**Palletizing robot arm with bin gripper**

**Who needs it**
- Builders of fruit-packing lines must empty apple bins into a water tank without bruising.
- They get the robot through a supplier of line equipment. It must arrive complete, plug in, and be serviceable in the packhouse without us.

**What it does**
- Takes a full bin from a conveyor, lowers it into the tank, tips it until the fruit floats out, and sets the empty bin down.

**Targets**
- 100 a year.
- Bin: 1,050 × 900 × 765 mm, 390 kg when heaped. It may stand 50 mm off its mark.
- Load at the tool flange: 700 kg, gripper included. Flange to ISO 9409-1-160-11-M12, for builders with tools of their own.
- Bin centre up to 2.8 m from the swing axis, both on a conveyor 0.6 m high and over a tank rim at 1.2 m.
- Swing at least 140° each way; turn the bin by a quarter turn; tip it by at least 110°.
- 25 bins an hour, 500,000 bins in its life.
- Foot within a 1.1 m circle on a concrete floor. Under 3 t in all.

**Environment and safety**
- Wet hall. The bin dips to its mid-height; electrics then stay at least 0.6 m above the water.
- Nothing that dips may be greased or painted.
- The bin stays held if power or air fails. ISO 10218-1 applies.

**Connections**
- 400 V three-phase, 12 kW; air at 6 bar. The control cabinet stands apart.

**Our shop**
- A machine builder with sheet-metal work, machining, welding, painting and assembly, and suppliers for castings, forgings, heat treatment, gears, plastics, rubber and electronics.

---

**Tipping a bin a metre below the flange**

The first question is where the tipping happens. A six-axis arm could tip the whole gripper at its wrist. The bin hangs about 1.03 m under the flange, so at 90° the wrist would hold 390 kg × 9.81 × 1.03 m = 3.9 kN m, and the gripper's head would swing down towards the water. If the bin turns about its own middle instead, the fruit's centre is only 64 mm off the axis: 390 × 9.81 × 0.064 = 245 N m. Even when the fruit slides 0.3 m to one side it is 1,150 N m. So the gripper tips the bin, and the arm needs four axes with a flange that always stays level.

The bin's feet hang 1,400 mm under the flange, and the flange is 160 mm under the wrist pivot. To clear the 1.2 m rim, the pivot must rise to 2.76 m. With arms of 1,250 and 1,450 mm, opened to 160° at most, shoulder and wrist pivot are 2.66 m apart. If the arm stood on the floor, its shoulder would be at 935 mm and it would reach at most 2.5 m over the rim. A pedestal of 1,070 mm puts the shoulder at 2,005 mm and gives 3.1 m. It is a 787 mm pipe with a 12.7 mm wall, welded between a 990 mm foot and an 870 mm square top.

**Keeping the weight near the shoulder**

A motor at the elbow would be simple, but motor and reducer weigh 186 kg there and add 186 × 9.81 × 1.25 = 2.3 kN m to the lower arm. I put both drives on the shoulder axis, facing each other in the turret's cheeks. The near one turns the lower arm. The far one turns a 540 mm crank, and a rod moves the upper arm's tail. Two more rods and a bell crank keep the wrist level, so that needs no motor.

The load sits 255 mm ahead of the wrist pivot, so the levelling rods carry 700 × 9.81 × 0.255 = 1.75 kN m. The rear lever is 305 mm long and stands square to the middle of the lower arm's travel. At the ends of travel its useful lever shrinks to a third, and the rod sees about 18 kN. The rod is bowed by 82 mm and 48 × 63 mm in section, which gives about 50 MPa.

The drive rod has the harder job. At full reach it runs 23° off the crank's line: 10.9 kN m / (0.54 m × sin 23°) = 52 kN. With its 152 mm bow and 48 × 112 mm section that is about 90 MPa, and 180 MPa at the driver's torque limit of 22.5 kN m. Ductile iron of this thickness yields at 300 MPa. The same force pulls the far cheek forward while the lower arm pushes the near one back, so a 30 mm deck ties the cheeks.

The links, turret and base are sand-cast ductile iron. At 100 a year patterns and core boxes are worthwhile, and cores give hollow limbs with bosses where the bearings go. The shape pays with 1.2° draft and 4 mm machining stock. The wrist housing is A356-T6, because its mass hangs at the arm's end.

**What each axis asks**

*Upper arm.* Held level, flange load and wrist ask (700 + 65) kg × 9.81 × 1.45 m = 10.9 kN m. The motor gives 55.7 N m × 340 × 0.85 = 16.1 kN m, and the reducer is rated 13 kN m at 15 rpm. With nothing to balance this axis, its reducer is a size larger than the lower arm's, which is rated 9 kN m at that speed.

*Lower arm.* About 1,015 kg hangs on the elbow: 12.4 kN m at 1.25 m, and some 1.2 kN m more for the arm itself. The drive is rated 12 kN m. A counterweight 0.6 m behind the shoulder would weigh 2.3 t and break the mass limit. A gas spring pulls 48 kN at the forward limit on a 0.30 m lever, 14 kN m, and so balances the standing load there.

*Swing.* The loaded arm has about 9,000 kg m² at full reach. The rated 7 kN m brings it to 75°/s in 1.7 s. The tilting moment is about 30 kN m; the reducer's own bearings take 44. This reducer is hollow, so the cables rise through it from a loop in the pedestal, where they can twist.

*Flange.* 6.4 N m × 150 × 0.85 = 816 N m, for a rated 800. At full reach and 75°/s the hanging load pulls outwards and tilts the flange bearings with about 3 kN m, close to the 3.4 rated.

The link pivots run on sealed taper roller bearings. Ground shims under the caps or retainer set the preload.

**Legs that go into the water**

The 700 kg leave 310 kg for the gripper, and that governs its gauges. Two aluminium beams, 25.4 × 127 mm, carry two legs on profile rails. The legs are thin boxes of 304 stainless sheet, 4.76 mm at the sides and 1.52 to 2.28 mm in the wall and skins. Mild steel would need paint, which may not dip.

A 100 mm air cylinder pulls each leg with 4.4 kN. Racks on one pinion make both legs move alike. The clamp need not hold the bin by friction: ledges pass under its floor and over its rim, and hooks catch its side when it is tipped.

Each tilt gearmotor sits at the top of its leg and drives the cradle by a 2:1 stainless chain without grease: 320 × 2 = 640 N m, rated 600 per side. The shaft runs in acetal bushes. A motor directly on the axle would be simpler, but it would sit at the waterline.

**Putting it together and keeping it running**

The pedestal is anchored first, then base, swing reducer, table and turret. The lower arm goes between the cheeks with the crank already in it, and the reducers follow from outside. Each input gear is screwed to its motor on the bench and enters with it. Upper arm, wrist and rods follow. The gas spring goes in empty, before the upper arm, and is charged when the arm is complete; it must be let down before anyone draws a pin. Legs are built on the bench and slid onto their rails. The gripper's cables end in one plug; with that and the air tube pulled and one cable tie cut, the gripper comes off as a unit. Setting pins find the zero of each servo axis again. Whether a packhouse can do the service without us is still to be tried out.

**Against the brief**

- **Load:** to be weighed. 390 kg of bin and an estimated 300 kg of gripper make 690 of 700, before the leg sides are made thicker. The margin is thin, so the manual limits a bin to 390 kg and has the packhouse refuse a fuller one.
- **Flange pattern:** met, with eleven M12 holes and a 12 mm pin on a 160 mm circle, round a 100 mm centring bore.
- **Reach:** met, 3.1 m over the tank rim and 3.2 m at the conveyor.
- **Bin off its mark:** met. There are 92 mm a side along the clamp, and 125 mm in all the other way, if the robot aims at the middle of that play.
- **Swing, turn and tip:** met, with 160° each way, 90° each way and 130°. The outside hose sets the 90°; the bare flange does 360°.
- **25 bins an hour:** the moves take well under a minute of the 144 s, even though the controller slows a loaded lower arm to 26°/s. How long the fruit takes to float out, and whether it stays free of bruises, is to be tested.
- **500,000 bins:** missed. I estimate about 150 MPa at the welds by the legs' yokes for every bin, which is about all such a weld bears and leaves no safety factor. If one cracks, a full bin can fall, so the leg sides must be made thicker there before release. By how much has to be worked out in a fatigue calculation with a safety factor. The gripper has only 10 kg to spare for it; what goes beyond that must be saved elsewhere in it. The model doesn't yet have the thicker sides or any such saving.
- **Water:** met for the dip, still open for the wet hall. The gearmotors stay about 0.75 m above it, and everything that dips is bare stainless or plastic. For the wet hall, only the junction box, gripper plug and bin sensor are specified to IP67; a protection class for the motors, valves and base connectors must be set before release.
- **Loss of power or air:** the upper arm's brake holds 80 N m × 340 = 27 kN m against 10.9, the lower arm's 80 N m × 270 = 22 kN m against 13.6 even without the gas spring, and lock valves keep the clamp shut. The tilt brakes' torque isn't specified yet: with the fruit to one side, each needs at least 1,150 / (2 × 2 × 160) = 1.8 N m at its motor. To be tested with the ISO 10218-1 assessment.
- **Foot and mass:** met, 990 mm and an estimated 2.4 t with an empty bin. Whether the concrete holds the twelve M24 anchors in an emergency stop has yet to be worked out; for that the buyer must give the floor's thickness and grade.
- **12 kW:** to be tested. The motors add up to 24.5 kW, so this relies on their not peaking together. Even one can be too much: the upper arm, lifting a full bin at its top 65°/s, takes 10.9 kN m × 1.13 rad/s / 0.85 = 14.5 kW. So the controller holds the total to 12 kW by slowing the moves. The upper arm alone then lifts a full bin at 65 × 12 / 14.5 = 54°/s at most, and the 144 s leave time for that.

Two more trade-offs remain. The swing's hard stop is a post that bends to absorb about 8 kJ and is then renewed. And several castings and sheets have short cut edges that need deburring by hand.

design.py (build123d, millimetres) builds the pieces and their assembly, and ends with product, the parts list, where each made piece names the folder of its shop programs. Its other words: bodies: what moves as one, the first standing still; joins: how the copies of a body hold; joints: a tree, each at 0 in the pose drawn; loops: pins that close a linkage; couples: gears, screws, belts and cables; cables: drawn only; order: each copy with the way it comes from, and how far; show: about six seconds of the product at work; stands: false if it is held, hung or bolted down; mounted: what a wall, door or bench holds; in_place: wound, tied or threaded where it sits; yearly: how many are made in a year; spec: the ratings, loads, sizes and flows of such a product; turn: leaves its place by turning; drives: what moves each axis; tools: tool points with their payload; unit: two parts of one bought reducer or screw. Part 1 of 5:

FILE: design.py
"""Four-axis palletizing robot on a pedestal, with a gripper that clamps and tips fruit bins."""

import math
from bisect import bisect
from collections import namedtuple
from functools import cache

from build123d import *


# Upright pieces: x ahead, y to the far side, z up. Links: x along the link, z along its pins, to the near side.
UP, DOWN, AHEAD, NEAR, FAR = (0, 0, 1), (0, 0, -1), (1, 0, 0), (0, -1, 0), (0, 1, 0)
CUT = Mode.SUBTRACT

# Holes: their mouths, the way out of them, and "drill", "tap", "ream", "sink" or "flat".
Holes = namedtuple("Holes", "spots out d depth kind through", defaults=("drill", False))
# A milled round seat, or with depth 0 a faced boss; "free" is the diameter that is open beforehand, "lead" a chamfer at its mouth, "span" the length over a pair that is bored in line.
Seat = namedtuple("Seat", "at out d depth free lead span", defaults=(0, 0, True, 0))
# A turned outline: corners (diameter, z) or (diameter, z, radius), rising in z.
Turned = namedtuple("Turned", "outside inside", defaults=((),))
# A bent sheet: corners of its middle line, width along the bends, thickness, inside radius.
Folded = namedtuple("Folded", "path width t radius")
Servo = namedtuple("Servo", "side flange stator brake length cap spigot circle hole shaft reach key rotor gear screw")
Reducer = namedtuple("Reducer", "length body flange flange_z output discs_z pins pin posts post post_circle bore lid")
Bearing = namedtuple("Bearing", "bore outer width cup")


def polar(length, angle):
    return Vector(length, 0).rotate(Axis.Z, angle)


def circle_of(angles, d, z=0, at=(0, 0)):
    """Points on a bolt circle: so many at even steps, or at the angles listed."""
    angles = [360 * k / angles for k in range(angles)] if isinstance(angles, int) else angles
    return [level(at, z) + polar(d / 2, a) for a in angles]


def corners_of(wide, high, z=0, at=(0, 0)):
    return [level(at, z) + Vector(i * wide / 2, j * high / 2) for i, j in ((1, 1), (-1, 1), (-1, -1), (1, -1))]


def both_sides(half, across="y"):
    """The corners of half an outline, and their mirror image."""
    return [*half, *(((x, -y, *r) if across == "y" else (-x, y, *r)) for x, y, *r in reversed(half))]


def level(at, z):
    return Vector(*tuple(at)[:2], z)


def upright(origin, out):
    """The plane of a wall that looks along out, with its y upward."""
    return Plane(origin, x_dir=Vector(UP).cross(Vector(out)), z_dir=out)


def radial(radius, angle, z):
    """The plane of a spot on an upright drum."""
    return upright(level(polar(radius, angle), z), polar(1, angle))


def holes_in(plane, spots, *sizes):
    return Holes([plane.from_local_coords(Vector(p)) for p in spots], tuple(plane.z_dir), *sizes)


def bore_seats(at, half, boss_d, d, depth):
    """A boss or fork that is faced on both sides and bored through."""
    return [seat for side in (1, -1) for seat in (Seat(level(at, side * half), (0, 0, side), boss_d + 10, 0, d - 2 * STOCK), Seat(level(at, side * half), (0, 0, side), d, depth, d - 2 * STOCK, span=2 * half))]


def steps(z, *rows):
    """Corners of a stepped shaft or bore from z on; a row is (diameter, the z at which it ends)."""
    starts = [z, *(end for _, end in rows)]
    return [corner for (d, end), start in zip(rows, starts) for corner in ((d, start), (d, end))]


# ---- Shop sizes
STOCK, DRAFT, EDGE, FIT, PRESS = 4, 1.2, 0.6, 0.03, 0.05  # machining stock, draft angle, lead-in, slip fit, interference
BREAK, HAND_WINDOW = 0.4, 100  # cut edges are broken by so much, round outlines and in windows from this width on
T2, T3, T5, T6, T10, T16, T19, T25, T38 = 1.9, 3.04, 4.76, 6.35, 9.53, 15.88, 19.05, 25.4, 38.1
FACED = 32  # what is left of a 38.1 plate that is faced flat within 0.1
SHIM, SHIM_SHEET = 2.1, T3  # each shim is ground to the gap that is measured at assembly, within 0.01; bearings at their widest add 0.4 to it, the elbow's four 0.8
CLEAR = {3: 3.4, 4: 4.5, 5: 5.5, 6: 6.6, 8: 9, 10: 11, 12: 13.5, 16: 17.5, 20: 22}
PITCH = {3: 0.5, 4: 0.7, 5: 0.8, 6: 1, 8: 1.25, 10: 1.5, 12: 1.75, 16: 2, 20: 2.5}
DRILL_D = 26  # bores to this size are drilled
KEY_RISE = {6: 2.5, 8: 3, 10: 3, 14: 3.5}  # DIN 6885: how far a key of that width stands above its shaft
TOOLING = 8  # holes by which large work is screwed to the table, countersunk in a face that is milled
DIAGONALS = (45, 135, 225, 315)
CENTRE = [(0, 0)]
ZERO_PIN = 8  # a setting pin of this size drops through two holes of an axis at its zero, where the encoder is set

# ---- Axes and links, in the arm's plane (ahead, up)
BASE_Z, SHOULDER_OUT, SHOULDER_UP = 1070, 300, 935
LOWER_L, UPPER_L, CRANK_L, WRIST_OUT, WRIST_DOWN = 1250, 1450, 540, 255, 160
LEAN, DROOP, TAIL_ANGLE, TILT = 16.5, 32, 177, 110
LOWER_ANGLE, CRANK_ANGLE = 90 - LEAN, TAIL_ANGLE - DROOP
REAR_LEVER, FRONT_LEVER = polar(305, 155), polar(470, 38.5)
SHOULDER = Vector(SHOULDER_OUT, BASE_Z + SHOULDER_UP)
ELBOW = SHOULDER + polar(LOWER_L, LOWER_ANGLE)
WRIST_PIN = ELBOW + polar(UPPER_L, -DROOP)
CRANK_PIN = SHOULDER + polar(CRANK_L, CRANK_ANGLE)

# ---- Bought drives and bearings
MAIN_SERVO = Servo(180, 20, 240, 295, 350, 90, 114.3, 200, 12, 35, 70, 10, 110, (55, 15, 85), (8, 20, 15))  # the gear's screw: thread, length, counterbore
WRIST_SERVO = Servo(100, 10, 120, 150, 180, 60, 95, 115, 8, 19, 30, 6, 58, (28, 7, 49), (6, 25, 11))
SWING_REDUCER = Reducer(200, 480, 570, (75, 115), 430, (70, 130), 48, 12, 12, 40, 300, 90.2, 0)
ARM_REDUCER = Reducer(188, 335, 395, (150, 180), 315, (32, 143), 40, 10, 18, 26, 240, 57, 14)
CRANK_REDUCER = Reducer(200, 380, 430, (170, 200), 360, (32, 155), 46, 10, 18, 26, 240, 57, 14)  # axis 3 has no balancer, and takes the next size
WRIST_REDUCER = Reducer(86, 170, 226, (14, 26), 150, (24, 48), 30, 6, 12, 14, 90, 30, 24)
ARM_SPIGOT, ARM_MOUTH, CRANK_MOUTH, SHAFT_TAP_L = 315, 295, 340, 19
SMALL_BEARING, LARGE_BEARING = Bearing(60, 85, 17, 14), Bearing(90, 125, 23, 18)  # ISO 355: 32912, 32918
SMALL_SEAL, LARGE_SEAL, GEAR_SEAL, WRIST_SEAL, SWING_SEAL = (70, 85, 6), (100, 125, 10), (55, 72, 8), (28, 40, 7), (429, 460, 14)
SEAL_DEPTH, SEAL_STEP = 22, 8  # an input seal stops on a shoulder, so far under its motor and so much narrower
DISC_GAP, SPIGOT_PLAY, BALL_PLAY = 1, 0.15, 0.02
PLATE_O_RING, SWING_O_RING, WRIST_O_RING, O_GROOVE = (326, 4), (78, 3), (173, 2), (1.35, 0.8)  # bore and cord; width and depth of a groove, in cords
CRANK_O_RING, SLEEVE_O_RING, SLEEVE_O_ZS = (355, 4), (90, 3), (20, 180)
FITTING = (6, 6, 10, 18)  # of the grease line: thread and its length, hexagon and its height
GREASE_NIPPLE_D = 6  # thread, major diameter
GREASE_NIPPLE_DEEP = 5.5  # length of the thread
GREASE_NIPPLE_AF = 7  # hexagon, across flats
GREASE_NIPPLE_BODY = 3  # height of the hexagon
GREASE_NIPPLE_ANGLE = 0  # the head's lean from the thread's axis
GREASE_NIPPLE_Z = 3  # height at which the head's axis leaves the thread's
GREASE_NIPPLE_OUT = 0  # along the head's axis to its foot
GREASE_NIPPLE_HEAD = 6.5  # diameter of the head's bead, which the coupler grips
STATOR_PAD, LIFTING_EYE = (188, 84, 40, 180), (28, 8, 125)  # over both, width, from, to; ring, its thickness, place
MOTOR_GUARD, STANDOFF, STANDOFF_SPOTS = 136, (10, 70, 10), corners_of(110, 110)
BUFFER = (40, 30, 8, 23)  # across, high, stud, stud length

# ---- Pedestal and base
PLATE_SIDE, PLATE_H, PEDESTAL_D, PEDESTAL_WALL, MANHOLE = 870, 35, 787.4, 12.7, 600
FOOT_D, FOOT_BORE, ANCHORS, ANCHOR_HOLE = 990, 720, circle_of(range(15, 360, 30), 900), 26
BASE_BOLTS = corners_of(740, 740) + corners_of(740, 450) + corners_of(450, 740)
FOOT_PAD, FOOT_PADS, FOOT_PAD_Z = (240, 240, 35), corners_of(600, 600), PLATE_H + 6
PEDESTAL_TAPS = Holes([level(p, FACED) for p in BASE_BOLTS], UP, 20, FACED, "tap", True)
PEDESTAL_TOOLING = Holes(circle_of(DIAGONALS, 660, FACED), UP, TOOLING, FACED, "sink", True)
DRUM_D, DRUM_H, DRUM_BORE, DRUM_MOUTH, DRUM_LIP = 782, 317, 740, 660, 24
TABLE_Z, TABLE_D, PILOT_DEPTH = 335, 736, 5
SHELF_Z, SHELF_T = TABLE_Z + PILOT_DEPTH - SWING_REDUCER.flange_z[1], 32
PANEL = upright((PLATE_SIDE / 2, 0, 130), AHEAD)
PANEL_BOX, PANEL_SIZE, PANEL_WINDOW = (384, 232), (356, 176), (320, 120)
PANEL_WALL = 24  # the sill under the window is cored out to this wall, down to the foot plate
PANEL_SPOTS = corners_of(338, 158) + [Vector(0, 79), Vector(0, -79)]
EARTH_PAD, TERMINAL = upright((410, PANEL_BOX[0] / 2, 130), FAR), (8.4, 15, 1, 26)  # hole, eye, thickness, length
TOOTHED_WASHER = (8.4, 15, 0.8)  # DIN 6798; it bites through the paint
PLUGS = {"Power": (-85, 96, 124), "Encoder": (50, 54, 100), "Tool": (135, 44, 124)}  # place, width, height
SOCKET_H, SOCKET_RIM, SOCKET_BACK, HOOD_H = 28, 10, 24, 84
HATCH_OUT, HATCH_ANGLES = 402, (-90, 180)
HATCHES = [radial(HATCH_OUT, angle, 122) for angle in HATCH_ANGLES]
HATCH_BOX, HATCH_SIZE, HATCH_WINDOW, HATCH_SPOTS = (212, 202), (200, 148), (150, 104), corners_of(178, 126)
BOARD_SIZE, BOARD_T, BOARD_HOLE, BOARD_SPOTS, SPACER = (110, 64), 1.6, 3.2, corners_of(100, 54), (5.5, 10, 4)
HEADERS = {"encoders": (46, -18), "tilt encoders": (46, 8), "supply": (-46, 14), "controller": (-46, -19), "valves": (46, 1), **{f"sensor {k}": (56 - 10 * k, -19) for k in (1, 2, 3)}}  # pin 1 of each JST XH header
HEADER_Z = SPACER[1] + BOARD_T + 7
CELL_HOLDERS, HOLDER_HOLE, HOLDER_SPOTS = [Vector(-48, y) for y in (10.5, -10.5)], 2.64, [Vector(2.75, 6), Vector(49.23, -6)]  # Keystone 2460, from its plus pin
RING_D, RING_SPOTS, STOP_CIRCLE, STOP_ANGLE = 846, circle_of(range(15, 360, 45), 712), 800, 82.5
STOP_TAPS = Holes(circle_of(range(-240, 61, 20), 764, T16), UP, 12, T16, "tap", True)
RING_BORES = (32, circle_of((-110, 50), 776))  # they take the pins of further stops
RING_HOLES = Holes([level(p, T16) for p in RING_SPOTS], UP, CLEAR[10], T16, "sink", True)
# The swing's hard stop is a tempered post that stands free from the base's foot up. The loaded arm's 8 kJ bend it by 0.3 rad at 110 kN; it is then renewed
STOP_AT, STOP_D, STOP_TRAVEL, STOP_SLEEVE, STOP_SCREW_L = polar(STOP_CIRCLE / 2, STOP_ANGLE), 60, 70, (47, 58, 30), 25
STOP_FLAT, STOP_BOSS = (368, 22), (454, 170, 110)  # the drum's flat behind the post, and its wall; the socket's outer face, width and height
STOP_POST = Turned(steps(0, (STOP_D - SPIGOT_PLAY, TABLE_Z), (STOP_SLEEVE[0] + 1, TABLE_Z + FACED)))
SWING_ZERO = polar(345, 144)
RING_ZERO = Holes([level(SWING_ZERO, T16)], UP, ZERO_PIN, T16, "ream", True)
GREASE_INLET = radial(386, -64, 273)
SWING_INLET, SWING_DRAIN = radial(SWING_REDUCER.flange / 2, 56.25, 85), radial(SWING_REDUCER.body / 2, 180, 178)  # a line leads to the inlet; the drain lies behind the rear hatch
SINK_D = 22.4  # ISO 10642 M10
SWING_CASE_SPOTS, SWING_OUTPUT_SPOTS = circle_of(16, 526), circle_of(range(-130, 131, 20), 380)
BASE_SEATS = [Seat((0, 0, DRUM_H), UP, DRUM_D + 10, 0, DRUM_MOUTH), Seat((0, 0, SHELF_Z), UP, SWING_REDUCER.flange + 10, 0, SWING_REDUCER.body - 2 * STOCK),
              Seat((0, 0, SHELF_Z), UP, SWING_REDUCER.body, SHELF_T + 1, SWING_REDUCER.body - 2 * STOCK),
              Seat(STOP_AT, DOWN, STOP_D, STOP_BOSS[2] + 1, STOP_D - 2 * STOCK, False, STOP_BOSS[2])]
BASE_HOLES = {
    "tooling": Holes(circle_of(DIAGONALS, 620, SHELF_Z + STOCK), UP, TOOLING, SHELF_T + STOCK, "drill", True),
    "foot": Holes([level(p, FOOT_PAD_Z) for p in BASE_BOLTS], UP, CLEAR[20], FOOT_PAD_Z, "drill", True),
    "reducer": Holes([level(p, SHELF_Z) for p in SWING_CASE_SPOTS], UP, 16, SHELF_T, "tap", True),
    "ring": Holes([level(p, DRUM_H) for p in RING_SPOTS], UP, 10, DRUM_LIP, "tap", True),
    "stop": holes_in(radial((STOP_CIRCLE + STOP_POST.outside[0][0]) / 2 + STOP_SCREW_L, STOP_ANGLE, STOP_BOSS[2] / 2), CENTRE, 12, STOP_SCREW_L + 1, "tap", True),
    "grease": holes_in(GREASE_INLET, CENTRE, GREASE_NIPPLE_D, 16.2, "tap", True),
    "panel": holes_in(PANEL, PANEL_SPOTS, 6, 14, "tap"),
    "earth": holes_in(EARTH_PAD, [(0, 0)], 8, 20, "tap"),
    "near hatch": holes_in(HATCHES[0], HATCH_SPOTS, 6, 14, "tap"),
    "rear hatch": holes_in(HATCHES[1], HATCH_SPOTS, 6, 14, "tap"),
}
PANEL_TAPS = Holes([Vector(x, side * (high / 2 + 6), T5) for x, _, high in PLUGS.values() for side in (1, -1)], UP, 4, T5, "tap", True)
BOARD_TAPS = Holes([level(p, T5) for p in BOARD_SPOTS], UP, 3, T5, "tap", True)

# ---- Swing table and turret
SWING_MOTOR = (-150, 0)
TABLE_LUGS, TABLE_LUG = (STOP_ANGLE + 169, STOP_ANGLE + 191), (415, 50)
TURRET_Z, FLANGE_H = BASE_Z + TABLE_Z + FACED, 32
TURRET_BOLTS, TURRET_DOWELS, DOWEL, DOWEL_L = circle_of(range(18, 360, 36), 672), circle_of((36, 180), 672), 12, 30
SPOT_FACE = (33, 3)  # DIN 974-1, for the head of an M20: across, deep
DOWEL_DEPTH, DOWEL_SLOT = DOWEL_L / 2 + 2, (TURRET_DOWELS[0] - TURRET_DOWELS[1]).normalized() * 2  # the second dowel stands in a slot that points at the first
HOSE_D = 34.5  # corrugated, 29 inside
SLEEVE = Turned(steps(-226, (90, 0), (118, 6)), steps(-226, (82.55, 6)))
WAYS = {"hose": (HOSE_D, 2, 21), "power": [(16, -10, -29), (16, -29, -10), (16, -29, 10)], "encoder": [(8, 14, -28), (8, 32, -6), (8, 32, 6)]}  # diameter and place of each cable in it
LOOP_DEPTH = 600  # the cables hang so far into the pedestal
SLEEVE_HOLES = Holes(circle_of(DIAGONALS, 105, 6), UP, CLEAR[6], 6, "drill", True)
TABLE_SEATS = [Seat((0, 0, FACED), UP, 91, FACED + 0.5, 80), Seat(level(SWING_MOTOR, FACED), UP, MAIN_SERVO.spigot, 6, 60),
               Seat(level(SWING_MOTOR, FACED - 6), UP, GEAR_SEAL[1], SEAL_DEPTH - 6, 60), Seat(level(SWING_MOTOR, FACED - SEAL_DEPTH), UP, GEAR_SEAL[1] - SEAL_STEP, FACED - SEAL_DEPTH + 0.5, 60, False),
               Seat((0, 0, 0), DOWN, SWING_REDUCER.output, PILOT_DEPTH, 80)]
TABLE_HOLES = {
    "tooling": Holes(circle_of((60, 120, 240, 300), 560, FACED), UP, TOOLING, FACED, "sink", True),
    "reducer": Holes([level(p, FACED) for p in SWING_OUTPUT_SPOTS], UP, CLEAR[16], FACED, "drill", True),
    "turret": Holes([level(p, FACED) for p in TURRET_BOLTS], UP, 20, FACED, "tap", True),
    "dowel": Holes([level(TURRET_DOWELS[0], FACED)], UP, DOWEL, DOWEL_DEPTH, "ream"),
    "zero": Holes([level(SWING_ZERO, FACED)], UP, ZERO_PIN, FACED, "ream", True),
    "motor": Holes(circle_of(DIAGONALS, MAIN_SERVO.circle, FACED, SWING_MOTOR), UP, 12, FACED, "tap", True),
    "sleeve": Holes([level(p, FACED) for p in SLEEVE_HOLES.spots], UP, 6, 16, "tap"),
}
HUB = Vector(SHOULDER_OUT, SHOULDER.Y - TURRET_Z)
TUB_FRONT, TUB_SIDE, TUB_H, TUB_WALL, DECK_Z, NOSE_BACK = 285, 270, 195, 18, 300, 110
TUB_BACK, TUB_CORNER, TUB_MOUTH = -280, 165, -62
DECK_T, DECK_EDGE, DECK_FILLET, DECK_CORNER = 30, 45, 36, 24  # the deck ties the cheeks, which the drive rod pulls opposite ways
# The pillar that carries both cheeks. Rows: z, x from and to, y from and to, corner radius behind, near front, far front
PILLAR_ROWS = [(z, x0, x1, -y, y, 24, r, r) for z, x0, x1, y, r in ((20, -60, 278, 265, 190), (190, -40, 278, 262, 176), (270, -15, 282, 256, 140), (330, 5, 325, 251, 95), (380, 38, 400, 249, 45), (430, 48, 455, 247, 14))]
CHEEK_D, CHEEK_IN, CHEEK_OUT = 460, 158, 255
PILLAR_IN, WEB_IN, WEB_OUT = CHEEK_IN + 4, 180, 243
CHEEK_WEB = [(44, 395), (300, 395), (150, 730), (20, 740), (10, 640, 20), (55, 560, 60)]
POCKET_SIDE, POCKET_BACK = 232, (-30, 15)  # the pillar's back wall runs down to the table: its inner face at the foot and under the deck
SCREW_RELIEF = (416, 22)  # in the foot of that wall, for the heads of the table's screws: across, high
CHEEK_POCKET = [(DECK_EDGE, 100), (DECK_EDGE, POCKET_SIDE), (165, POCKET_SIDE, 60), (245, 140), (245, 100)]
PILLAR_POCKET, PILLAR_POCKET_N = [(32, 260), (180, 260), (225, 330, 12), (130, 395, 20), (68, 410, 12)], (184, 224)
OUTPUT_N = 40  # each reducer's output face, from the arm's middle plane
CASE_N, PLATE_N = (OUTPUT_N + z for z in ARM_REDUCER.flange_z)
CRANK_CASE_N, CRANK_PLATE_N = (OUTPUT_N + z for z in CRANK_REDUCER.flange_z)
# By friction, the 24 M12 of a case pass 35 kN m or more, and the 18 M16 of a carrier 33 kN m
CASE_CIRCLE, RECESS_D = 360, 404
CRANK_CIRCLE, CRANK_RECESS_D, CRANK_TAP_L = 404, 436, 36  # in the far cheek
CASE_SPOTS, CRANK_CASE_SPOTS = (circle_of([side * a for side in (1, -1) for a in (15, 45, 60, 75, 105, 120, 135, 165)], d) for d in (CASE_CIRCLE, CRANK_CIRCLE))
SUNK_SPOTS, CRANK_SUNK_SPOTS = (circle_of((0, 30, 90, 150, 180, 210, 270, 330), d) for d in (CASE_CIRCLE, CRANK_CIRCLE))  # under the motor plates
SUNK = (20, 13)  # their counterbores: across, deep
OUTPUT_SPOTS = circle_of(ARM_REDUCER.posts, ARM_REDUCER.post_circle)
STOP_RIB, STOP_RIB_ANGLE = (254, 36), -97.5
CHEEK_LUG, CHEEK_LUG_N = (48, 68), 228
LOWER_ZERO, CRANK_ZERO = polar(238, STOP_RIB_ANGLE), Vector(280, 35)
LUG_D, LUG_IN, LUG_OUT = 105, 195, 272
BALANCER_FOOT, BALANCER_N, EAR_D, EAR_GAP = Vector(70, 293), 215, 72, 32
STOP_WALL, STOP_WALL_HALF = (160, 188, 360), 120  # back, front, top; it stands clear of the cheeks
FRONT_WALL = upright((TUB_FRONT, 0, 168), AHEAD)
FRONT_COVER = [(-158, -122, 6), (158, -122, 6), (158, 122, 6), (-70, 122, 6), (-158, 40, 6)]
FRONT_SEAT = (320, 248, 8)  # the flat under the front cover
FRONT_WINDOW = [(-125, -95, 20), (125, -95, 20), (125, 95, 20), (-55, 95, 20), (-125, 28, 20)]
FRONT_SPOTS = [(-145, -108), (145, -108), (145, 10), (145, 108), (-62, 108), (-145, 25)]
RATING_PLATE, RATING_AT, RIVET_SPOTS = (128, 118), (15, -35), corners_of(114, 104)
RIVET, RIVET_HOLE = (3, 5, 5.2, 1.8), 3.1  # shank, grip, head and its height
SIDE_WALLS = [upright((-20, side * TUB_SIDE, 116), (0, side, 0)) for side in (-1, 1)]
SIDE_COVER, SIDE_SPOTS = (226, 148), corners_of(204, 126)
SIDE_WINDOW, SIDE_WINDOW_AHEAD = (64, 90, 30), 62  # it opens ahead of the pillar's back wall
CHEEKS = [upright((HUB.X, 0, HUB.Y), out) for out in (NEAR, FAR)]
CHEEK_SEATS = [(ARM_REDUCER.body, RECESS_D, CASE_N), (CRANK_REDUCER.body, CRANK_RECESS_D, CRANK_CASE_N)]  # of each cheek: bore, recess, the recess's floor

# ---- Pivots; a shim under each cap sets the bearings' preload
EYE_D, EYE_HALF, EYE_RIB, EYE_RIB_D, EYE_OFF = 108, 26, 2, 78, 30
PAIR_HALF = EYE_RIB + SMALL_BEARING.width
SHANK_D, SHANK_L, LAND = 50, 30, SMALL_SEAL[0]
CAP_T, CAP_SPOTS, STUB_SCREW_Z = 8, circle_of(6, 46), 15
CAP_H, CAP_RECESS = 11, 5  # a cap centres on the ground end of its pin; the outer seal runs on its rim
CAP_PILOT = CAP_RECESS - SHIM
STUB_END = EYE_OFF + PAIR_HALF + CAP_PILOT
STUB_PIN = Turned(steps(1 - SHANK_L, (SHANK_D - FIT, 0), (LAND, EYE_OFF - PAIR_HALF), (SMALL_BEARING.bore, STUB_END)), steps(1 - SHANK_L, (CLEAR[16], STUB_SCREW_Z), (26, STUB_END)))
GREASE_WAY, GREASE_BORE = 3, 8
STUB_HOLES = [Holes([level(p, STUB_END) for p in CAP_SPOTS], UP, 6, 15, "tap"), Holes([Vector(0, SMALL_BEARING.bore / 2, EYE_OFF)], FAR, GREASE_WAY, 18, "drill", True)]
PIVOT_CAP = Turned(steps(0, (LAND - FIT, CAP_H)), steps(0, (SMALL_BEARING.bore + FIT, CAP_RECESS)))
CAP_HOLES = [Holes([level(p, CAP_H) for p in CAP_SPOTS], UP, CLEAR[6], CAP_H - CAP_RECESS, "drill", True), Holes([Vector(0, 0, CAP_H)], UP, GREASE_NIPPLE_D, CAP_H - CAP_RECESS, "tap", True)]
CLEVIS_D, CLEVIS_GAP, CLEVIS_HALF, CLEVIS_CIRCLE = 124, 32, 82, 92
CLEVIS_END = CLEVIS_HALF - CAP_H
CLEVIS_PIN = Turned(steps(-CLEVIS_HALF - CAP_T, (108, -CLEVIS_HALF), (LAND - FIT, -PAIR_HALF), (SMALL_BEARING.bore, CLEVIS_END + CAP_PILOT)))
CLEVIS_PIN_HOLES = [Holes([level(p, CLEVIS_END + CAP_PILOT) for p in CAP_SPOTS], UP, 6, 15, "tap"), Holes(circle_of(4, CLEVIS_CIRCLE, -CLEVIS_HALF - CAP_T), DOWN, CLEAR[6], CAP_T, "drill", True),
                    Holes([Vector(0, 0, CLEVIS_END + CAP_PILOT)], UP, GREASE_BORE, CLEVIS_HALF), Holes([Vector(SMALL_BEARING.bore / 2, 0)], AHEAD, GREASE_WAY, 27, "drill", True)]
CLEVIS_SLEEVE = Turned(steps(PAIR_HALF, (LAND - FIT, CLEVIS_END)), steps(PAIR_HALF, (SMALL_BEARING.bore + FIT, CLEVIS_END)))
ELBOW_D, ELBOW_HALF, FORK_IN, FORK_OUT, BELL_IN, LARGE_SEAT, LARGE_RIB_D = 176, 95, 100, 152, 160, 35, 114
ELBOW_RING = ELBOW_HALF - LARGE_SEAT + LARGE_BEARING.width
BELL_RINGS = (BELL_IN + LARGE_SEAT - LARGE_BEARING.width, LUG_OUT - LARGE_SEAT + LARGE_BEARING.width)
ELBOW_HEAD, ELBOW_CIRCLE, RETAINER_T, RETAINER_SPOTS = 12, 134, 12, circle_of(3, 50)
ELBOW_SHAFT = Turned(steps(-FORK_OUT - ELBOW_HEAD, (158, -FORK_OUT), (LARGE_SEAL[0] - FIT, -ELBOW_RING), (LARGE_BEARING.bore, BELL_RINGS[1] - SHIM)))
ELBOW_SHAFT_HOLES = [Holes([level(p, BELL_RINGS[1] - SHIM) for p in RETAINER_SPOTS], UP, 10, 27, "tap"), Holes(circle_of(6, ELBOW_CIRCLE, -FORK_OUT - ELBOW_HEAD), DOWN, CLEAR[10], ELBOW_HEAD, "drill", True)]
ELBOW_SLEEVE = Turned(steps(ELBOW_RING, (LARGE_SEAL[0] - FIT, BELL_RINGS[0])), steps(ELBOW_RING, (LARGE_BEARING.bore + FIT, BELL_RINGS[0])))
RETAINER, RETAINER_HOLES = Turned(steps(0, (104, RETAINER_T))), Holes([level(p, RETAINER_T) for p in RETAINER_SPOTS], UP, CLEAR[10], RETAINER_T, "drill", True)
ELBOW_CAP = Turned([*steps(-5, (LARGE_BEARING.outer - PRESS - SPIGOT_PLAY, 0), (166, CAP_T)), (124, CAP_T), (120, 32, 8)], steps(-5, (110, 20)))
ELBOW_CAP_HOLES = Holes(circle_of(6, 146, CAP_T), UP, CLEAR[6], CAP_T, "drill", True)
# Grease enters each elbow hub between its two bearings; while the vent plugs are out, it drives the old grease through the rollers.
ELBOW_CAP_VENT = Holes([Vector(0, 0, ELBOW_CAP.outside[-1][1])], UP, 6, 12, "tap", True)
VENT_IN, ELBOW_GREASE, BELL_GREASE = 13.5, 195, 68  # a vent's distance from the hub's face; the nipples' angles on the hubs
BELL_DRAINS, DRAIN_N = {"upper drain": -17, "lower drain": -58}, 201
BELL_PORT_R = 85.5
KNUCKLE_D, KNUCKLE_HALF, WRIST_IN, WRIST_OUT_N, DOME_SPIGOT = 136, 88, 94, 140, 13
DOME_CAP = Turned([*steps(SHIM - DOME_SPIGOT, (SMALL_BEARING.outer - SPIGOT_PLAY, 0), (118, CAP_T)), (82, CAP_T), (76, 25, 8)], steps(SHIM - DOME_SPIGOT, (EYE_RIB_D, 2), (62, 12)))
DOME_HOLES = Holes(circle_of(range(30, 360, 60), 102, CAP_T), UP, CLEAR[6], CAP_T, "drill", True)
DOME_TAP = Holes([Vector(0, 0, DOME_CAP.outside[-1][1])], UP, GREASE_NIPPLE_D, 13, "tap", True)
WRIST_RING = WRIST_OUT_N - DOME_SPIGOT
CONE_FACE = 0.5  # a bearing's inner ring stands back from its outer ring by so much
WRIST_GRIP = WRIST_RING - CONE_FACE  # the shaft slides in; its head and a pivot cap clamp inner rings, spacers and knuckle
WRIST_SHAFT = Turned(steps(-WRIST_GRIP - CAP_T, (68, -WRIST_GRIP), (SMALL_BEARING.bore - FIT, WRIST_GRIP + CAP_PILOT)))
WRIST_SHAFT_HOLES = [Holes([level(p, WRIST_GRIP + CAP_PILOT) for p in CAP_SPOTS], UP, 6, 15, "tap"), Holes([Vector(0, 0, -WRIST_GRIP - CAP_T)], DOWN, 12, 28, "tap")]  # the M12 takes a puller
WRIST_SPACER = Turned(steps(KNUCKLE_HALF, (LAND, WRIST_RING - SMALL_BEARING.width)), steps(KNUCKLE_HALF, (SMALL_BEARING.bore + 0.1, WRIST_RING - SMALL_BEARING.width)))

# ---- Balancer
# From 26 bar the spring pulls 20 kN when it is in; at the arm's forward limit it pulls 48 kN, and 68 kN if it is drawn out fast.
FOOT_BALL, TOP_BALL = (25, 28, 40.7), (35, 25, 47)  # ISO 12240-1 spherical bearings 25 x 47 and 35 x 55: bore, width, ball
STUD_AT, STUD_N, STUD_SEAT = Vector(1090, -35), 170, (60, 68)  # the stud is solid, and is shrunk into the arm
STUD_BOSS, STUD_FLOOR, STUD_CORE_N = 96, 90, 150  # the boss is cored from inside; the stud stops on the ledge that is left
BALANCER_TOP = SHOULDER + STUD_AT.rotate(Axis.Z, LOWER_ANGLE)
BALANCER_LINE = BALANCER_TOP - SHOULDER - BALANCER_FOOT
BALANCER_D, BALANCER_BODY, BALANCER_WALL, BALANCER_ROD, FOOT_EYE, TOP_EYE = 115, (68, 690), 6, 30, (68, 18), (78, 20)
BALANCER_STROKE, FOOT_PIN_D = 320, FOOT_BALL[0]
EYE_NIPPLE = holes_in(radial(TOP_EYE[0] / 2, 140, 0), CENTRE, GREASE_NIPPLE_D, 8, "tap")
ROD_END, GAS_VALVE = (40, 41, 62, 74), (10, 12)  # shank, where it starts, where its lock nut starts and ends; across, deep
GAS_PORT = Plane(Vector(676, 0, BALANCER_D / 2).rotate(Axis.X, 16), x_dir=AHEAD, z_dir=Vector(UP).rotate(Axis.X, 16))
STUD_COLLAR, STUD_END, STUD_WASHER = BALANCER_N - TOP_BALL[1] / 2 - STUD_N, TOP_BALL[1] - 0.5, (11, 42, 5)  # the washer clamps the bearing's ball to the collar
BALANCER_STUD = Turned([*steps(-STUD_COLLAR - STUD_SEAT[1], (STUD_SEAT[0] + PRESS, 0)), (TOP_BALL[0] - FIT, 0, 1), (TOP_BALL[0] - FIT, STUD_END)])
STUD_TAP = Holes([Vector(0, 0, STUD_END)], UP, 10, 19, "tap")
FOOT_PIN = Turned(steps(-82, (FOOT_PIN_D - 0.05, 0), (60, CAP_T)))
FOOT_PIN_HOLES = Holes(circle_of((90, 270), 43, CAP_T), UP, CLEAR[6], CAP_T, "drill", True)

TURRET_SEATS = [
    *(Seat(cheek.from_local_coords((0, 0, n)), tuple(cheek.z_dir), d, depth, free) for cheek, (bore, recess, floor) in zip(CHEEKS, CHEEK_SEATS)
      for n, d, depth, free in ((CHEEK_OUT, recess, CHEEK_OUT - floor, recess - 2 * STOCK), (floor, recess, 0, bore - 2 * STOCK), (floor, bore, floor - CHEEK_IN + 1, bore - 2 * STOCK))),
    Seat(CHEEKS[0].from_local_coords(level(REAR_LEVER, LUG_OUT)), NEAR, LUG_D + 10, 0, SHANK_D - 2 * STOCK), Seat(CHEEKS[0].from_local_coords(level(REAR_LEVER, LUG_OUT)), NEAR, SHANK_D, SHANK_L),
    Seat(CHEEKS[0].from_local_coords(level(BALANCER_FOOT, CHEEK_OUT)), NEAR, EAR_D + 10)]
TURRET_HOLES = {
    "tooling": Holes([p for wide in (80, 220) for p in corners_of(90, wide, DECK_Z, (180, 0))], UP, TOOLING, DECK_T, "drill", True),
    "foot": Holes([level(p, 0) for p in TURRET_BOLTS], DOWN, CLEAR[20], FLANGE_H, "drill", True),
    "spot faces": Holes([level(p, FLANGE_H) for p in TURRET_BOLTS], UP, *SPOT_FACE, "flat"),
    "dowels": Holes(TURRET_DOWELS, DOWN, DOWEL, FLANGE_H, "ream", True),
    "swing zero": Holes([SWING_ZERO], DOWN, CLEAR[ZERO_PIN], FLANGE_H, "drill", True),
    "lower arm zero": Holes([CHEEKS[0].from_local_coords(level(LOWER_ZERO.rotate(Axis.Z, LOWER_ANGLE), -CHEEK_LUG_N))], FAR, ZERO_PIN, CHEEK_LUG_N - CHEEK_IN, "ream", True),
    "crank zero": Holes([CHEEKS[0].from_local_coords(level(CRANK_ZERO.rotate(Axis.Z, CRANK_ANGLE), -WEB_OUT))], FAR, ZERO_PIN, WEB_OUT - WEB_IN, "ream", True),
    "near case": holes_in(CHEEKS[0].offset(CASE_N), CASE_SPOTS + SUNK_SPOTS, 12, CASE_N - CHEEK_IN, "tap", True),
    "far case": holes_in(CHEEKS[1].offset(CRANK_CASE_N), CRANK_CASE_SPOTS + CRANK_SUNK_SPOTS, 12, CRANK_TAP_L, "tap"),
    "stub": holes_in(CHEEKS[0].offset(LUG_OUT - SHANK_L), [REAR_LEVER], 16, 36, "tap"),
    "foot pin": holes_in(CHEEKS[0].offset(CHEEK_OUT), [BALANCER_FOOT], FOOT_PIN_D, 85, "ream", True),
    "foot pin head": holes_in(CHEEKS[0].offset(CHEEK_OUT - CAP_T), [BALANCER_FOOT + p for p in FOOT_PIN_HOLES.spots], 6, 15, "tap"),
    "front": holes_in(FRONT_WALL, FRONT_SPOTS, 6, 15, "tap"),
    "near side": holes_in(SIDE_WALLS[0], SIDE_SPOTS, 6, 15, "tap"),
    "far side": holes_in(SIDE_WALLS[1], SIDE_SPOTS, 6, 15, "tap"),
    "buffers": Holes([Vector(STOP_WALL[1], y, 335) for y in (-90, 90)], AHEAD, BUFFER[2], STOP_WALL[1] - STOP_WALL[0], "tap", True),
}
PLATE_T, MOTOR_PAD, MOTOR_PAD_H, PAD_CORNER = 27, 190, 45, 20
MOTOR_N, PLATE_PILOT = PLATE_N + MOTOR_PAD_H, 10
PLUG_SPOTS, PLUG_TAP_L, PLUG_WAY = circle_of((0, 90, 270), 284), PLATE_T - PLATE_PILOT, 6.8
CRANK_PLATE_T = MOTOR_N - CRANK_PLATE_N  # the far plate has no pad, so that both motors stand alike; its spigot enters the reducer


def motor_seat(top):
    """The steps of a motor plate's bore: shoulder, seal and the motor's spigot."""
    return (GEAR_SEAL[1] - SEAL_STEP, top - SEAL_DEPTH), (GEAR_SEAL[1], top - 6), (MAIN_SERVO.spigot, top)


def plate_holes(spots, rim, top):
    """A motor plate's holes for the case's screws, the motor's screws and the grease plugs."""
    return [Holes([level(p, rim) for p in spots], UP, CLEAR[12], rim, "drill", True), Holes(circle_of(DIAGONALS, MAIN_SERVO.circle, top), UP, 12, 29, "tap"),
            Holes([level(p, rim) for p in PLUG_SPOTS], UP, 8, PLUG_TAP_L, "tap", True)]


MOTOR_PLATE = Turned(steps(0, (392, PLATE_T), (256, MOTOR_PAD_H)), steps(0, (ARM_SPIGOT, PLATE_PILOT), *motor_seat(MOTOR_PAD_H)))
MOTOR_PLATE_HOLES = plate_holes(CASE_SPOTS, PLATE_T, MOTOR_PAD_H)
CRANK_PLATE = Turned(steps(-PLATE_PILOT, (CRANK_MOUTH - SPIGOT_PLAY, 0), (CRANK_REDUCER.flange, CRANK_PLATE_T)), steps(-PLATE_PILOT, *motor_seat(CRANK_PLATE_T)))
CRANK_PLATE_HOLES = plate_holes(CRANK_CASE_SPOTS, CRANK_PLATE_T, CRANK_PLATE_T)
PLUG_WAYS = Holes([level(p, CRANK_PLATE_T) for p in PLUG_SPOTS], UP, PLUG_WAY, CRANK_PLATE_T + PLATE_PILOT, "drill", True)  # from the grease plugs through the spigot

# ---- Links. Rows: x along the link, y from and to, width to the near and the far side, corner radius at the low and the high y
LOWER_ROWS = [(90, -196, 160, 148, 215, 22, 110), (200, -160, 112, 148, 215, 24, 110), (300, -136, 76, 148, 215, 26, 110), (400, -130, 60, 148, 215, 26, 110), (520, -130, 55, 148, 215, 26, 110),
              (900, -130, 55, 148, 215, 26, 110), (1000, -122, 60, 148, 206, 24, 100), (1120, -104, 72, 148, 160, 18, 50), (1250, -82, 82, 148, 148, 12, 12)]
LOWER_ROOM = [(100, -160, 130, 133, 200, 12, 95), (200, -143, 82, 133, 200, 12, 95), (300, -120, 45, 133, 200, 12, 95), (400, -115, 33, 133, 200, 12, 95), (520, -115, 40, 133, 200, 12, 95),
              (880, -114, 40, 133, 200, 12, 95), (1000, -84, 42, 130, 188, 12, 85), (1120, -44, 14, 104, 136, 12, 25)]
HUB_D, HUB_BORE, WEB_N, STEP_X, STEP_WALL = 444, 396, OUTPUT_N - 30, 410, 15
CRANK_SLOT, CRANK_SLOT_N = [(45, -78), (400, 127), (400, 260), (-260, 260), (-260, -1), (-31, -85)], (-98, 54)
SLOT_END = (240, 355, 50)  # the slot ends in an arch, in a back wall that is twice as thick there: from, to, radius
FORK_SLOT = [(885, -140), (1360, -140), (1360, 110), (940, 110), (1150, 20, 30), (1150, -50, 30)]
ROUND_COVER, ROUND_WINDOW, ROUND_SPOTS = 128, 76, circle_of(4, 104)
LOWER_PAD = Plane((450, -132, -15), x_dir=AHEAD, z_dir=NEAR)
HARNESS_HOLE, HARNESS_IN, HARNESS_OUT = 48, (STEP_X, -75, -175), (900, -72, -215)
ELBOW_AT, FORK_TOOLING = Vector(LOWER_L, 0), (1140, -72)
LOWER_SEATS = [Seat((0, 0, OUTPUT_N + PILOT_DEPTH), UP, ARM_REDUCER.output, PILOT_DEPTH), Seat(level(STUD_AT, STUD_N), UP, STUD_BOSS + 10), Seat(level(STUD_AT, STUD_N), UP, *STUD_SEAT),
               *bore_seats(ELBOW_AT, FORK_OUT, ELBOW_D, LARGE_SEAL[0], FORK_OUT - FORK_IN + 1)]
WEB_DISH = (150, 16)  # the grease room in the middle of the web
LOWER_HOLES = {
    "tooling": Holes(circle_of(4, 90, OUTPUT_N + PILOT_DEPTH - WEB_DISH[1]), UP, TOOLING, OUTPUT_N + PILOT_DEPTH - WEB_DISH[1] - WEB_N, "drill", True),
    "tooling 1": Holes([level(FORK_TOOLING, 149)], UP, TOOLING, 50, "drill", True),
    "tooling 2": Holes([level(FORK_TOOLING, -160)], DOWN, TOOLING, 61, "drill", True),
    "reducer": Holes([level(p, OUTPUT_N) for p in OUTPUT_SPOTS], UP, 16, OUTPUT_N - WEB_N, "tap", True),
    "spare": holes_in(Plane((1024, -116, -169), z_dir=polar(1, -83)), CENTRE, 8, 16, "tap"),  # for a hose clip; a screw keeps it clean
    "shaft": Holes(circle_of(6, ELBOW_CIRCLE, -FORK_OUT, ELBOW_AT), DOWN, 10, 27, "tap"),
    "cover": holes_in(LOWER_PAD, ROUND_SPOTS, 6, 20, "tap", True),
    "zero": Holes([level(LOWER_ZERO, 4 - FORK_OUT)], DOWN, ZERO_PIN, 14, "ream"),
}
CRANK_ROWS = [(0, -100, 100, 45, 40, 14, 14), (160, -84, 84, 45, 40, 14, 14), (290, -78, 78, 48, 48, 14, 14), (400, -70, 70, 77, 77, 14, 14), (540, -58, 58, 78, 78, 12, 12)]
CRANK_ROOM = [(262, -60, 60, 28, 26, 8, 8), (420, -48, 48, 30, 30, 8, 8)]
CRANK_HUB, CRANK_BORE, CRANK_HUB_N, CRANK_GAP_X, CRANK_AT = 340, 170, WEB_N - 5, 385, Vector(CRANK_L, 0)
UPPER_ROWS = [(-540, -30, 86, 78, 78, 12, 14), (-400, 2, 150, 78, 78, 14, 24), (-281, 24, 205, 82, 82, 16, 40), (-170, 20, 236, 86, 86, 18, 52), (-50, 8, 234, 88, 88, 18, 55), (20, 4, 226, 88, 88, 18, 55),
              (160, 6, 222, 88, 88, 18, 55), (280, 14, 222, 88, 88, 18, 55), (515, 34, 220, 84, 84, 18, 52), (800, 54, 218, 79, 79, 18, 46), (960, 62, 218, 76, 76, 18, 44), (1060, 58, 212, 75, 75, 18, 44),
              (1213, 25, 185, 74, 74, 18, 44), (1368, -14, 148, 74, 74, 18, 44), (1434, -40, 116, 74, 74, 18, 40), (1490, -36, 44, 74, 74, 18, 30)]
UPPER_WALL, UPPER_ROOM_X, TAIL_GAP_X = 13, (-370, 1385), -410
TAIL_AT, KNUCKLE_AT = polar(CRANK_L, TAIL_ANGLE), Vector(UPPER_L, 0)
SIDE_PAD = Plane((205, 98, 91))
FAR_WINDOW = Plane(level(SIDE_PAD.origin, -88), z_dir=DOWN)  # where the hose enters
TOP_PADS = [Plane((x, y, 0), x_dir=AHEAD, z_dir=FAR) for x, y in ((85, 228), (878, 220))]

OVAL_COVER, OVAL_WINDOW, OVAL_SPOTS = (150, 72), (76, 44), corners_of(96, 42)
NAME_PANEL = [(280, 50, 6), (858, 76, 6), (858, 166, 6), (280, 150, 6)]
KNUCKLE_FIN = [(-60, 10), (0, 60), (-70, 74, 5)]
HOSE_MOUTH, HOSE_MOUTH_D = Plane((1340, 66, 0), z_dir=polar(1, 15)), 76
DRIVE_ROD_ROWS = [(x, y - deep / 2, y + deep / 2, 24, 24, 10, 10) for x, y, deep in ((20, 10, 92), (180, 92, 108), (400, 152, 108), (690, 152, 112), (900, 92, 108), (1110, 40, 84), (1230, 5, 84))]
REAR_ROD_ROWS = [(x, y - deep / 2, y + deep / 2, 24, 24, 9, 9) for x, y, deep in ((25, 6, 76), (120, 38, 62), (240, 68, 62), (470, 82, 63), (700, 82, 63), (870, 76, 62), (1010, 55, 60), (1130, 25, 60), (1225, 5, 76))]
TOP_ROD_ROWS = [(x, -deep / 2, deep / 2, 19, 19, 9, 9) for x, deep in ((25, 84), (130, 50), (250, 44), (1200, 44), (1320, 50), (1425, 84))]
BELL_MID, BELL_BAR, BELL_GROOVE, BELL_BLEND = (LUG_IN + LUG_OUT) / 2, (60, 52), (34, 9), 20


def pair_seats(at, faces, boss_d, bearing, depth, rib_d):
    """A boss that is faced and bored from both sides, with a rib left between its two bearings."""
    cored = rib_d - 2 * STOCK
    return [*(seat for z, out in zip(faces, (DOWN, UP)) for seat in (Seat(level(at, z), out, boss_d + 10, 0, cored), Seat(level(at, z), out, bearing.outer - PRESS, depth, cored))),
            Seat(level(at, faces[1] - depth), UP, rib_d, faces[1] - faces[0] - 2 * depth + 1, cored, False)]


def hub_port(radius, angle, zs, d=GREASE_NIPPLE_D):
    """Tapped holes through the wall of an elbow hub."""
    return holes_in(radial(radius, angle, 0), [(0, z) for z in zs], d, radius - LARGE_RIB_D / 2 + 0.5, "tap", True)


def rod_seats(length, eye_d):
    return [seat for x in (0, length) for seat in pair_seats((x, 0), (-EYE_HALF, EYE_HALF), eye_d, SMALL_BEARING, EYE_HALF - EYE_RIB, EYE_RIB_D)]


def rod_holes(rows):
    return {"tooling": Holes([Vector(x, (y0 + y1) / 2, near) for x, y0, y1, near, *_ in (rows[1], rows[-2])], UP, TOOLING, 2 * rows[1][3], "drill", True)}


CRANK_SEATS = [Seat((0, 0, -OUTPUT_N - PILOT_DEPTH), DOWN, ARM_REDUCER.output, PILOT_DEPTH, CRANK_BORE), *bore_seats(CRANK_AT, CLEVIS_HALF, CLEVIS_D, LAND, CLEVIS_HALF - CLEVIS_GAP + 1)]
CRANK_HOLES = {
    **{f"tooling {side}": Holes([Vector(440, y, side * 78) for y in (-40, 40)], (0, 0, side), TOOLING, 47, "drill", True) for side in (1, -1)},
    "tooling": Holes([Vector(200, y, CRANK_HUB_N) for y in (-25, 25)], UP, TOOLING, CRANK_HUB_N + OUTPUT_N + PILOT_DEPTH, "drill", True),
    "zero": Holes([level(CRANK_ZERO, -47)], DOWN, ZERO_PIN, 22, "ream", True),
    "reducer": Holes([level(p, -OUTPUT_N) for p in OUTPUT_SPOTS], DOWN, 16, 36, "tap"),
    "pin": Holes(circle_of(4, CLEVIS_CIRCLE, -CLEVIS_HALF, CRANK_AT), DOWN, 6, 15, "tap"),
}
KNUCKLE_RELIEF, KNUCKLE_MOUTH = (68, -16, 38), (66, 32)  # cored between the shaft's two seats; the far mouth lets the boring head's holder in
KNUCKLE_CORE = SMALL_BEARING.bore - 2 * STOCK
KNUCKLE_SEATS = [*bore_seats(KNUCKLE_AT, KNUCKLE_HALF, KNUCKLE_D, SMALL_BEARING.bore, KNUCKLE_HALF - KNUCKLE_RELIEF[2] + 1)[:-1], Seat(level(KNUCKLE_AT, -KNUCKLE_HALF), DOWN, *KNUCKLE_MOUTH, KNUCKLE_CORE, False),
                 Seat(level(KNUCKLE_AT, KNUCKLE_MOUTH[1] - KNUCKLE_HALF), DOWN, SMALL_BEARING.bore, KNUCKLE_HALF - KNUCKLE_MOUTH[1] + KNUCKLE_RELIEF[1] + 1, KNUCKLE_CORE, span=2 * KNUCKLE_HALF - KNUCKLE_MOUTH[1])]
UPPER_SEATS = [*pair_seats((0, 0), (-ELBOW_HALF, ELBOW_HALF), ELBOW_D, LARGE_BEARING, LARGE_SEAT, LARGE_RIB_D + 2 * STOCK)[:-1],
               *bore_seats(TAIL_AT, CLEVIS_HALF, CLEVIS_D, LAND, CLEVIS_HALF - CLEVIS_GAP + 1), *KNUCKLE_SEATS]
UPPER_HOLES = {
    "tooling": Holes([Vector(-440, y, 80) for y in (30, 90)], UP, TOOLING, 50, "drill", True),
    "tooling 1": Holes([Vector(-440, y, -80) for y in (30, 90)], DOWN, TOOLING, 50, "drill", True),
    "tooling 2": Holes([Vector(1280, 60, 75)], UP, TOOLING, 16, "drill", True),
    "tooling 3": Holes([Vector(1280, 60, -75)], DOWN, TOOLING, 16, "drill", True),
    "pin": Holes(circle_of(4, CLEVIS_CIRCLE, -CLEVIS_HALF, TAIL_AT), DOWN, 6, 15, "tap"),
    "grease": hub_port(ELBOW_D / 2, ELBOW_GREASE, [0]),
    "vents": hub_port(ELBOW_D / 2 - 2, ELBOW_GREASE, [side * (ELBOW_HALF - VENT_IN) for side in (1, -1)]),
    "side": holes_in(SIDE_PAD, ROUND_SPOTS, 6, 17, "tap", True),
    "top": Holes([p for pad in TOP_PADS for p in holes_in(pad, OVAL_SPOTS, 6, 0).spots], FAR, 6, 21, "tap", True),
}
BELL_SEATS = [*pair_seats((0, 0), (BELL_IN, LUG_OUT), ELBOW_D, LARGE_BEARING, LARGE_SEAT, LARGE_RIB_D + 2 * STOCK)[:-1],
              Seat(level(REAR_LEVER, LUG_OUT), UP, LUG_D + 10), Seat(level(REAR_LEVER, LUG_OUT), UP, SHANK_D, SHANK_L),
              Seat(level(FRONT_LEVER, LUG_OUT), UP, CLEVIS_D + 10), Seat(level(FRONT_LEVER, LUG_OUT), UP, SMALL_BEARING.outer, DOME_SPIGOT + 1),
              Seat(level(FRONT_LEVER, LUG_IN), DOWN, CLEVIS_D + 10), Seat(level(FRONT_LEVER, LUG_IN), DOWN, SHANK_D, SHANK_L)]
BELL_HOLES = {
    "tooling": Holes([level(p, BELL_MID + BELL_BAR[1] / 2 - BELL_GROOVE[1]) for p in (REAR_LEVER * 0.55, FRONT_LEVER * 0.55, (REAR_LEVER + FRONT_LEVER) / 2)], UP, TOOLING, BELL_BAR[1] - 2 * BELL_GROOVE[1], "drill", True),
    "rear stub": Holes([level(REAR_LEVER, LUG_OUT - SHANK_L)], UP, 16, 36, "tap"),
    "front stub": Holes([level(FRONT_LEVER, LUG_IN + SHANK_L)], DOWN, 16, LUG_OUT - LUG_IN - SHANK_L - DOME_SPIGOT - 1, "tap", True),
    "grease": hub_port(BELL_PORT_R, BELL_GREASE, [DRAIN_N]),
    "vent": hub_port(BELL_PORT_R - 1, -90, [BELL_IN + VENT_IN]),
    **{name: hub_port(BELL_PORT_R, angle, [DRAIN_N], 8) for name, angle in BELL_DRAINS.items()},
    "elbow cap": Holes([level(p, LUG_OUT) for p in ELBOW_CAP_HOLES.spots], UP, 6, 15, "tap"),
    "dome cap": Holes([level(FRONT_LEVER + p, LUG_OUT) for p in DOME_HOLES.spots], UP, 6, 15, "tap"),
}

# ---- Wrist, about axis 4 at the pivot's height. Rows: z, x from and to, y from and to, radius behind, near front, far front
WRIST_ROWS = [(-102, -105, 105, -105, 105, 100, 102, 100), (-45, -106, 137, -110, 116, 80, 132, 55), (20, -98, 143, -119, 128, 45, 135, 45), (130, -52, 152, -127, 142, 28, 120, 35),
              (220, 25, 159, -130, 156, 24, 75, 25), (290, 70, 163, -131, 172, 20, 38, 20), (350, 104, 166, -128, 172, 18, 25, 18)]
WRIST_POCKET = [(-40, -330, 124, -WRIST_IN, WRIST_IN, 5, 114, 50), (140, -330, 137, -WRIST_IN, 110, 5, 80, 40), (360, -330, 152, -WRIST_IN, 157, 5, 40, 24)]
WRIST_CHEEK = [(-262, -58), (-170, -92, 60), (-20, -92), (-20, 170), (-70, 112, 150), (-170, 62, 150), (-262, 58)]
CHEEK_PLAN = [(-270, WRIST_IN + 1), (-165, WRIST_IN + 1, 40), (-125, 82, 40), (-55, 82, 30), (-10, WRIST_IN + 1), (-10, 104), (-70, 124, 120), (-180, 136, 200), (-270, 136)]  # seen from above
CHEEK_FLOOR = [(-228, -68), (-170, -91, 60), (-30, -91), (-30, -46), (-110, -46, 40), (-150, -56, 40), (-206, -56)]  # ties the cheeks together, so that both take a side thrust
FLOOR_BLEND = [(100, -108), (114, -108), (114, -92.5, 15), (130, -92.5), (134, -90), (100, -90)]  # about axis 4, from the lip into the floor's underside
FLOOR_ARC, FLOOR_BAY = 124, (-176, 46)  # the blend's angle; the floor's end under the knuckle, and the radius with which it runs out into the cheeks
FLOOR_EAR = (Vector(-100, -26), 24, 10)  # place of its tooling hole, width, thickness
WRIST_WINDOW = [(-162, -36, 20), (-62, -36, 20), (-62, 60, 18), (-162, 14, 20)]
HOSE_WINDOW = [(-36, -24, 20), (80, -24, 20), (80, 56, 20), (-36, 56, 20)]
WRIST_FOOT, WRIST_LIP, WRIST_ROOF, WRIST_DECK, WRIST_OUTPUT = -112, (232, 14), -50, -27, -138
WRIST_MOTOR, WRIST_PAD = (30, -8), 128
PIVOT_AT, TOP_LUG, TOP_LUG_N, FAR_LUG_N = Vector(-WRIST_OUT, 0), FRONT_LEVER - Vector(WRIST_OUT, 0), LUG_IN - 2 * EYE_OFF, 190
MAST_AT, MAST_BOSS = Vector(188, 15, 222), (50, 70, 36)
MAST_D, TIE, TIE_ZS, HOSE_ANGLE = 19.05, (4.8, 1.3), (110, 270), 62
MAST_FOOT, SET_SCREW_L = 18, 16
MAST = Turned(steps(2 - MAST_BOSS[2], (MAST_FOOT - 0.05, 1), (MAST_D, 290)))
HOSE_OFF = (MAST_D + HOSE_D) / 2
WRIST_CASE_SPOTS, WRIST_OUTPUT_SPOTS = circle_of(12, 192), circle_of(range(15, 360, 30), 126)
WRIST_SEATS = [
    Seat((0, 0, WRIST_FOOT), DOWN, WRIST_LIP[0] + 10, 0, WRIST_REDUCER.body - 2 * STOCK), Seat((0, 0, WRIST_FOOT), DOWN, WRIST_REDUCER.body, WRIST_ROOF - WRIST_FOOT - 1, WRIST_REDUCER.body - 2 * STOCK),
    Seat(level(WRIST_MOTOR, WRIST_DECK), UP, WRIST_PAD + 4), Seat(level(WRIST_MOTOR, WRIST_DECK), UP, WRIST_SERVO.spigot, 5), Seat(level(WRIST_MOTOR, WRIST_ROOF), DOWN, *WRIST_SEAL[1:]),
    Seat(level(WRIST_MOTOR, WRIST_ROOF + WRIST_SEAL[2]), DOWN, WRIST_SEAL[1] - SEAL_STEP, WRIST_DECK - WRIST_ROOF - WRIST_SEAL[2] - 4, 0, False),
    *(Seat(Plane.XZ.from_local_coords(s.at), (0, -s.out[2], 0), *s[2:]) for s in [*bore_seats(PIVOT_AT, WRIST_OUT_N, CLEVIS_D, SMALL_BEARING.outer, WRIST_OUT_N - WRIST_IN + 3),
                                                                                   Seat(level(TOP_LUG, TOP_LUG_N), UP, LUG_D + 10), Seat(level(TOP_LUG, TOP_LUG_N), UP, SHANK_D, SHANK_L)])]
WRIST_HOLES = {
    "tooling": Holes([Vector(-45, y, WRIST_ROOF) for y in (-35, 35)], DOWN, 8, 10, "tap", True),  # also the grease ports
    "tooling ear": holes_in(Plane.XZ.offset(FLOOR_EAR[2] / 2), [FLOOR_EAR[0]], TOOLING, FLOOR_EAR[2], "drill", True),
    "tooling mast": Holes([MAST_AT - Vector(20, 10 + MAST_BOSS[1] / 2, MAST_BOSS[2] / 2)], NEAR, TOOLING, MAST_BOSS[1], "drill", True),
    "reducer": Holes([level(p, WRIST_FOOT) for p in WRIST_CASE_SPOTS], DOWN, 8, 25, "tap"),
    "motor": Holes(circle_of(DIAGONALS, WRIST_SERVO.circle, WRIST_DECK, WRIST_MOTOR), UP, 8, 17, "tap"),
    "near cap": holes_in(Plane.XZ, [level(PIVOT_AT + p, WRIST_OUT_N) for p in DOME_HOLES.spots], 6, 15, "tap"),
    "far cap": holes_in(upright((0, 0, 0), FAR), [level(p - PIVOT_AT, WRIST_OUT_N) for p in DOME_HOLES.spots], 6, 15, "tap"),
    "stub": holes_in(Plane.XZ, [level(TOP_LUG, TOP_LUG_N - SHANK_L)], 16, 25, "tap", True),
    "mast": Holes([MAST_AT], UP, MAST_FOOT, MAST_BOSS[2], "ream", True),
    "mast screw": Holes([MAST_AT + Vector(MAST_BOSS[0], 0, -MAST_BOSS[2]) / 2], AHEAD, 8, SET_SCREW_L + 2, "tap", True),
}
TOOL_T, TOOL_PILOT, TOOL_CIRCLE = WRIST_DOWN + WRIST_OUTPUT, 100, 160  # ISO 9409-1-160-11-M12
TOOL_SPOTS, TOOL_DOWEL = circle_of(range(30, 360, 30), TOOL_CIRCLE), Vector(TOOL_CIRCLE / 2, 0)
TOOL_STEP, FLANGE_ZERO = (200, 6), polar(92, 195)
CENTRING, CENTRING_BORE, CENTRING_PLAY = 8, 90, 0.08  # a ring reaches so far into the flange and into the top plate; H7/e8
TOOL_FLANGE = Turned(steps(0, (TOOL_STEP[0] - FIT, TOOL_STEP[1]), (215, TOOL_T + 4)), steps(0, (TOOL_PILOT, CENTRING + 0.5), (CENTRING_BORE, TOOL_T), (WRIST_REDUCER.output, TOOL_T + 4)))
CENTRING_RING = Turned(steps(-CENTRING, (TOOL_PILOT - CENTRING_PLAY, CENTRING)), steps(-CENTRING, (CENTRING_BORE, CENTRING)))
TOOL_HOLES = [Holes(WRIST_OUTPUT_SPOTS, DOWN, CLEAR[10], TOOL_T, "drill", True), Holes(WRIST_OUTPUT_SPOTS, DOWN, 18, 11, "flat"), Holes(TOOL_SPOTS, DOWN, 12, TOOL_T - 3, "tap"),
              Holes([TOOL_DOWEL], DOWN, DOWEL, 14, "ream"), Holes([FLANGE_ZERO], DOWN, ZERO_PIN, TOOL_T + 4, "ream", True)]

# ---- Gripper frame, about axis 4 at the tool flange; y runs along the beams
BEAM_IN, BEAM_TOP, BEAM_H, BEAM_L = 285, -70, 127, 1620
BEAM_OUT, RAIL_Z = BEAM_IN + T25, BEAM_TOP - BEAM_H / 2
TOP_PLATE, TOP_PLATE_HOLE, TOP_PLATE_SPOTS = (540, 430), 50, corners_of(310, 320)
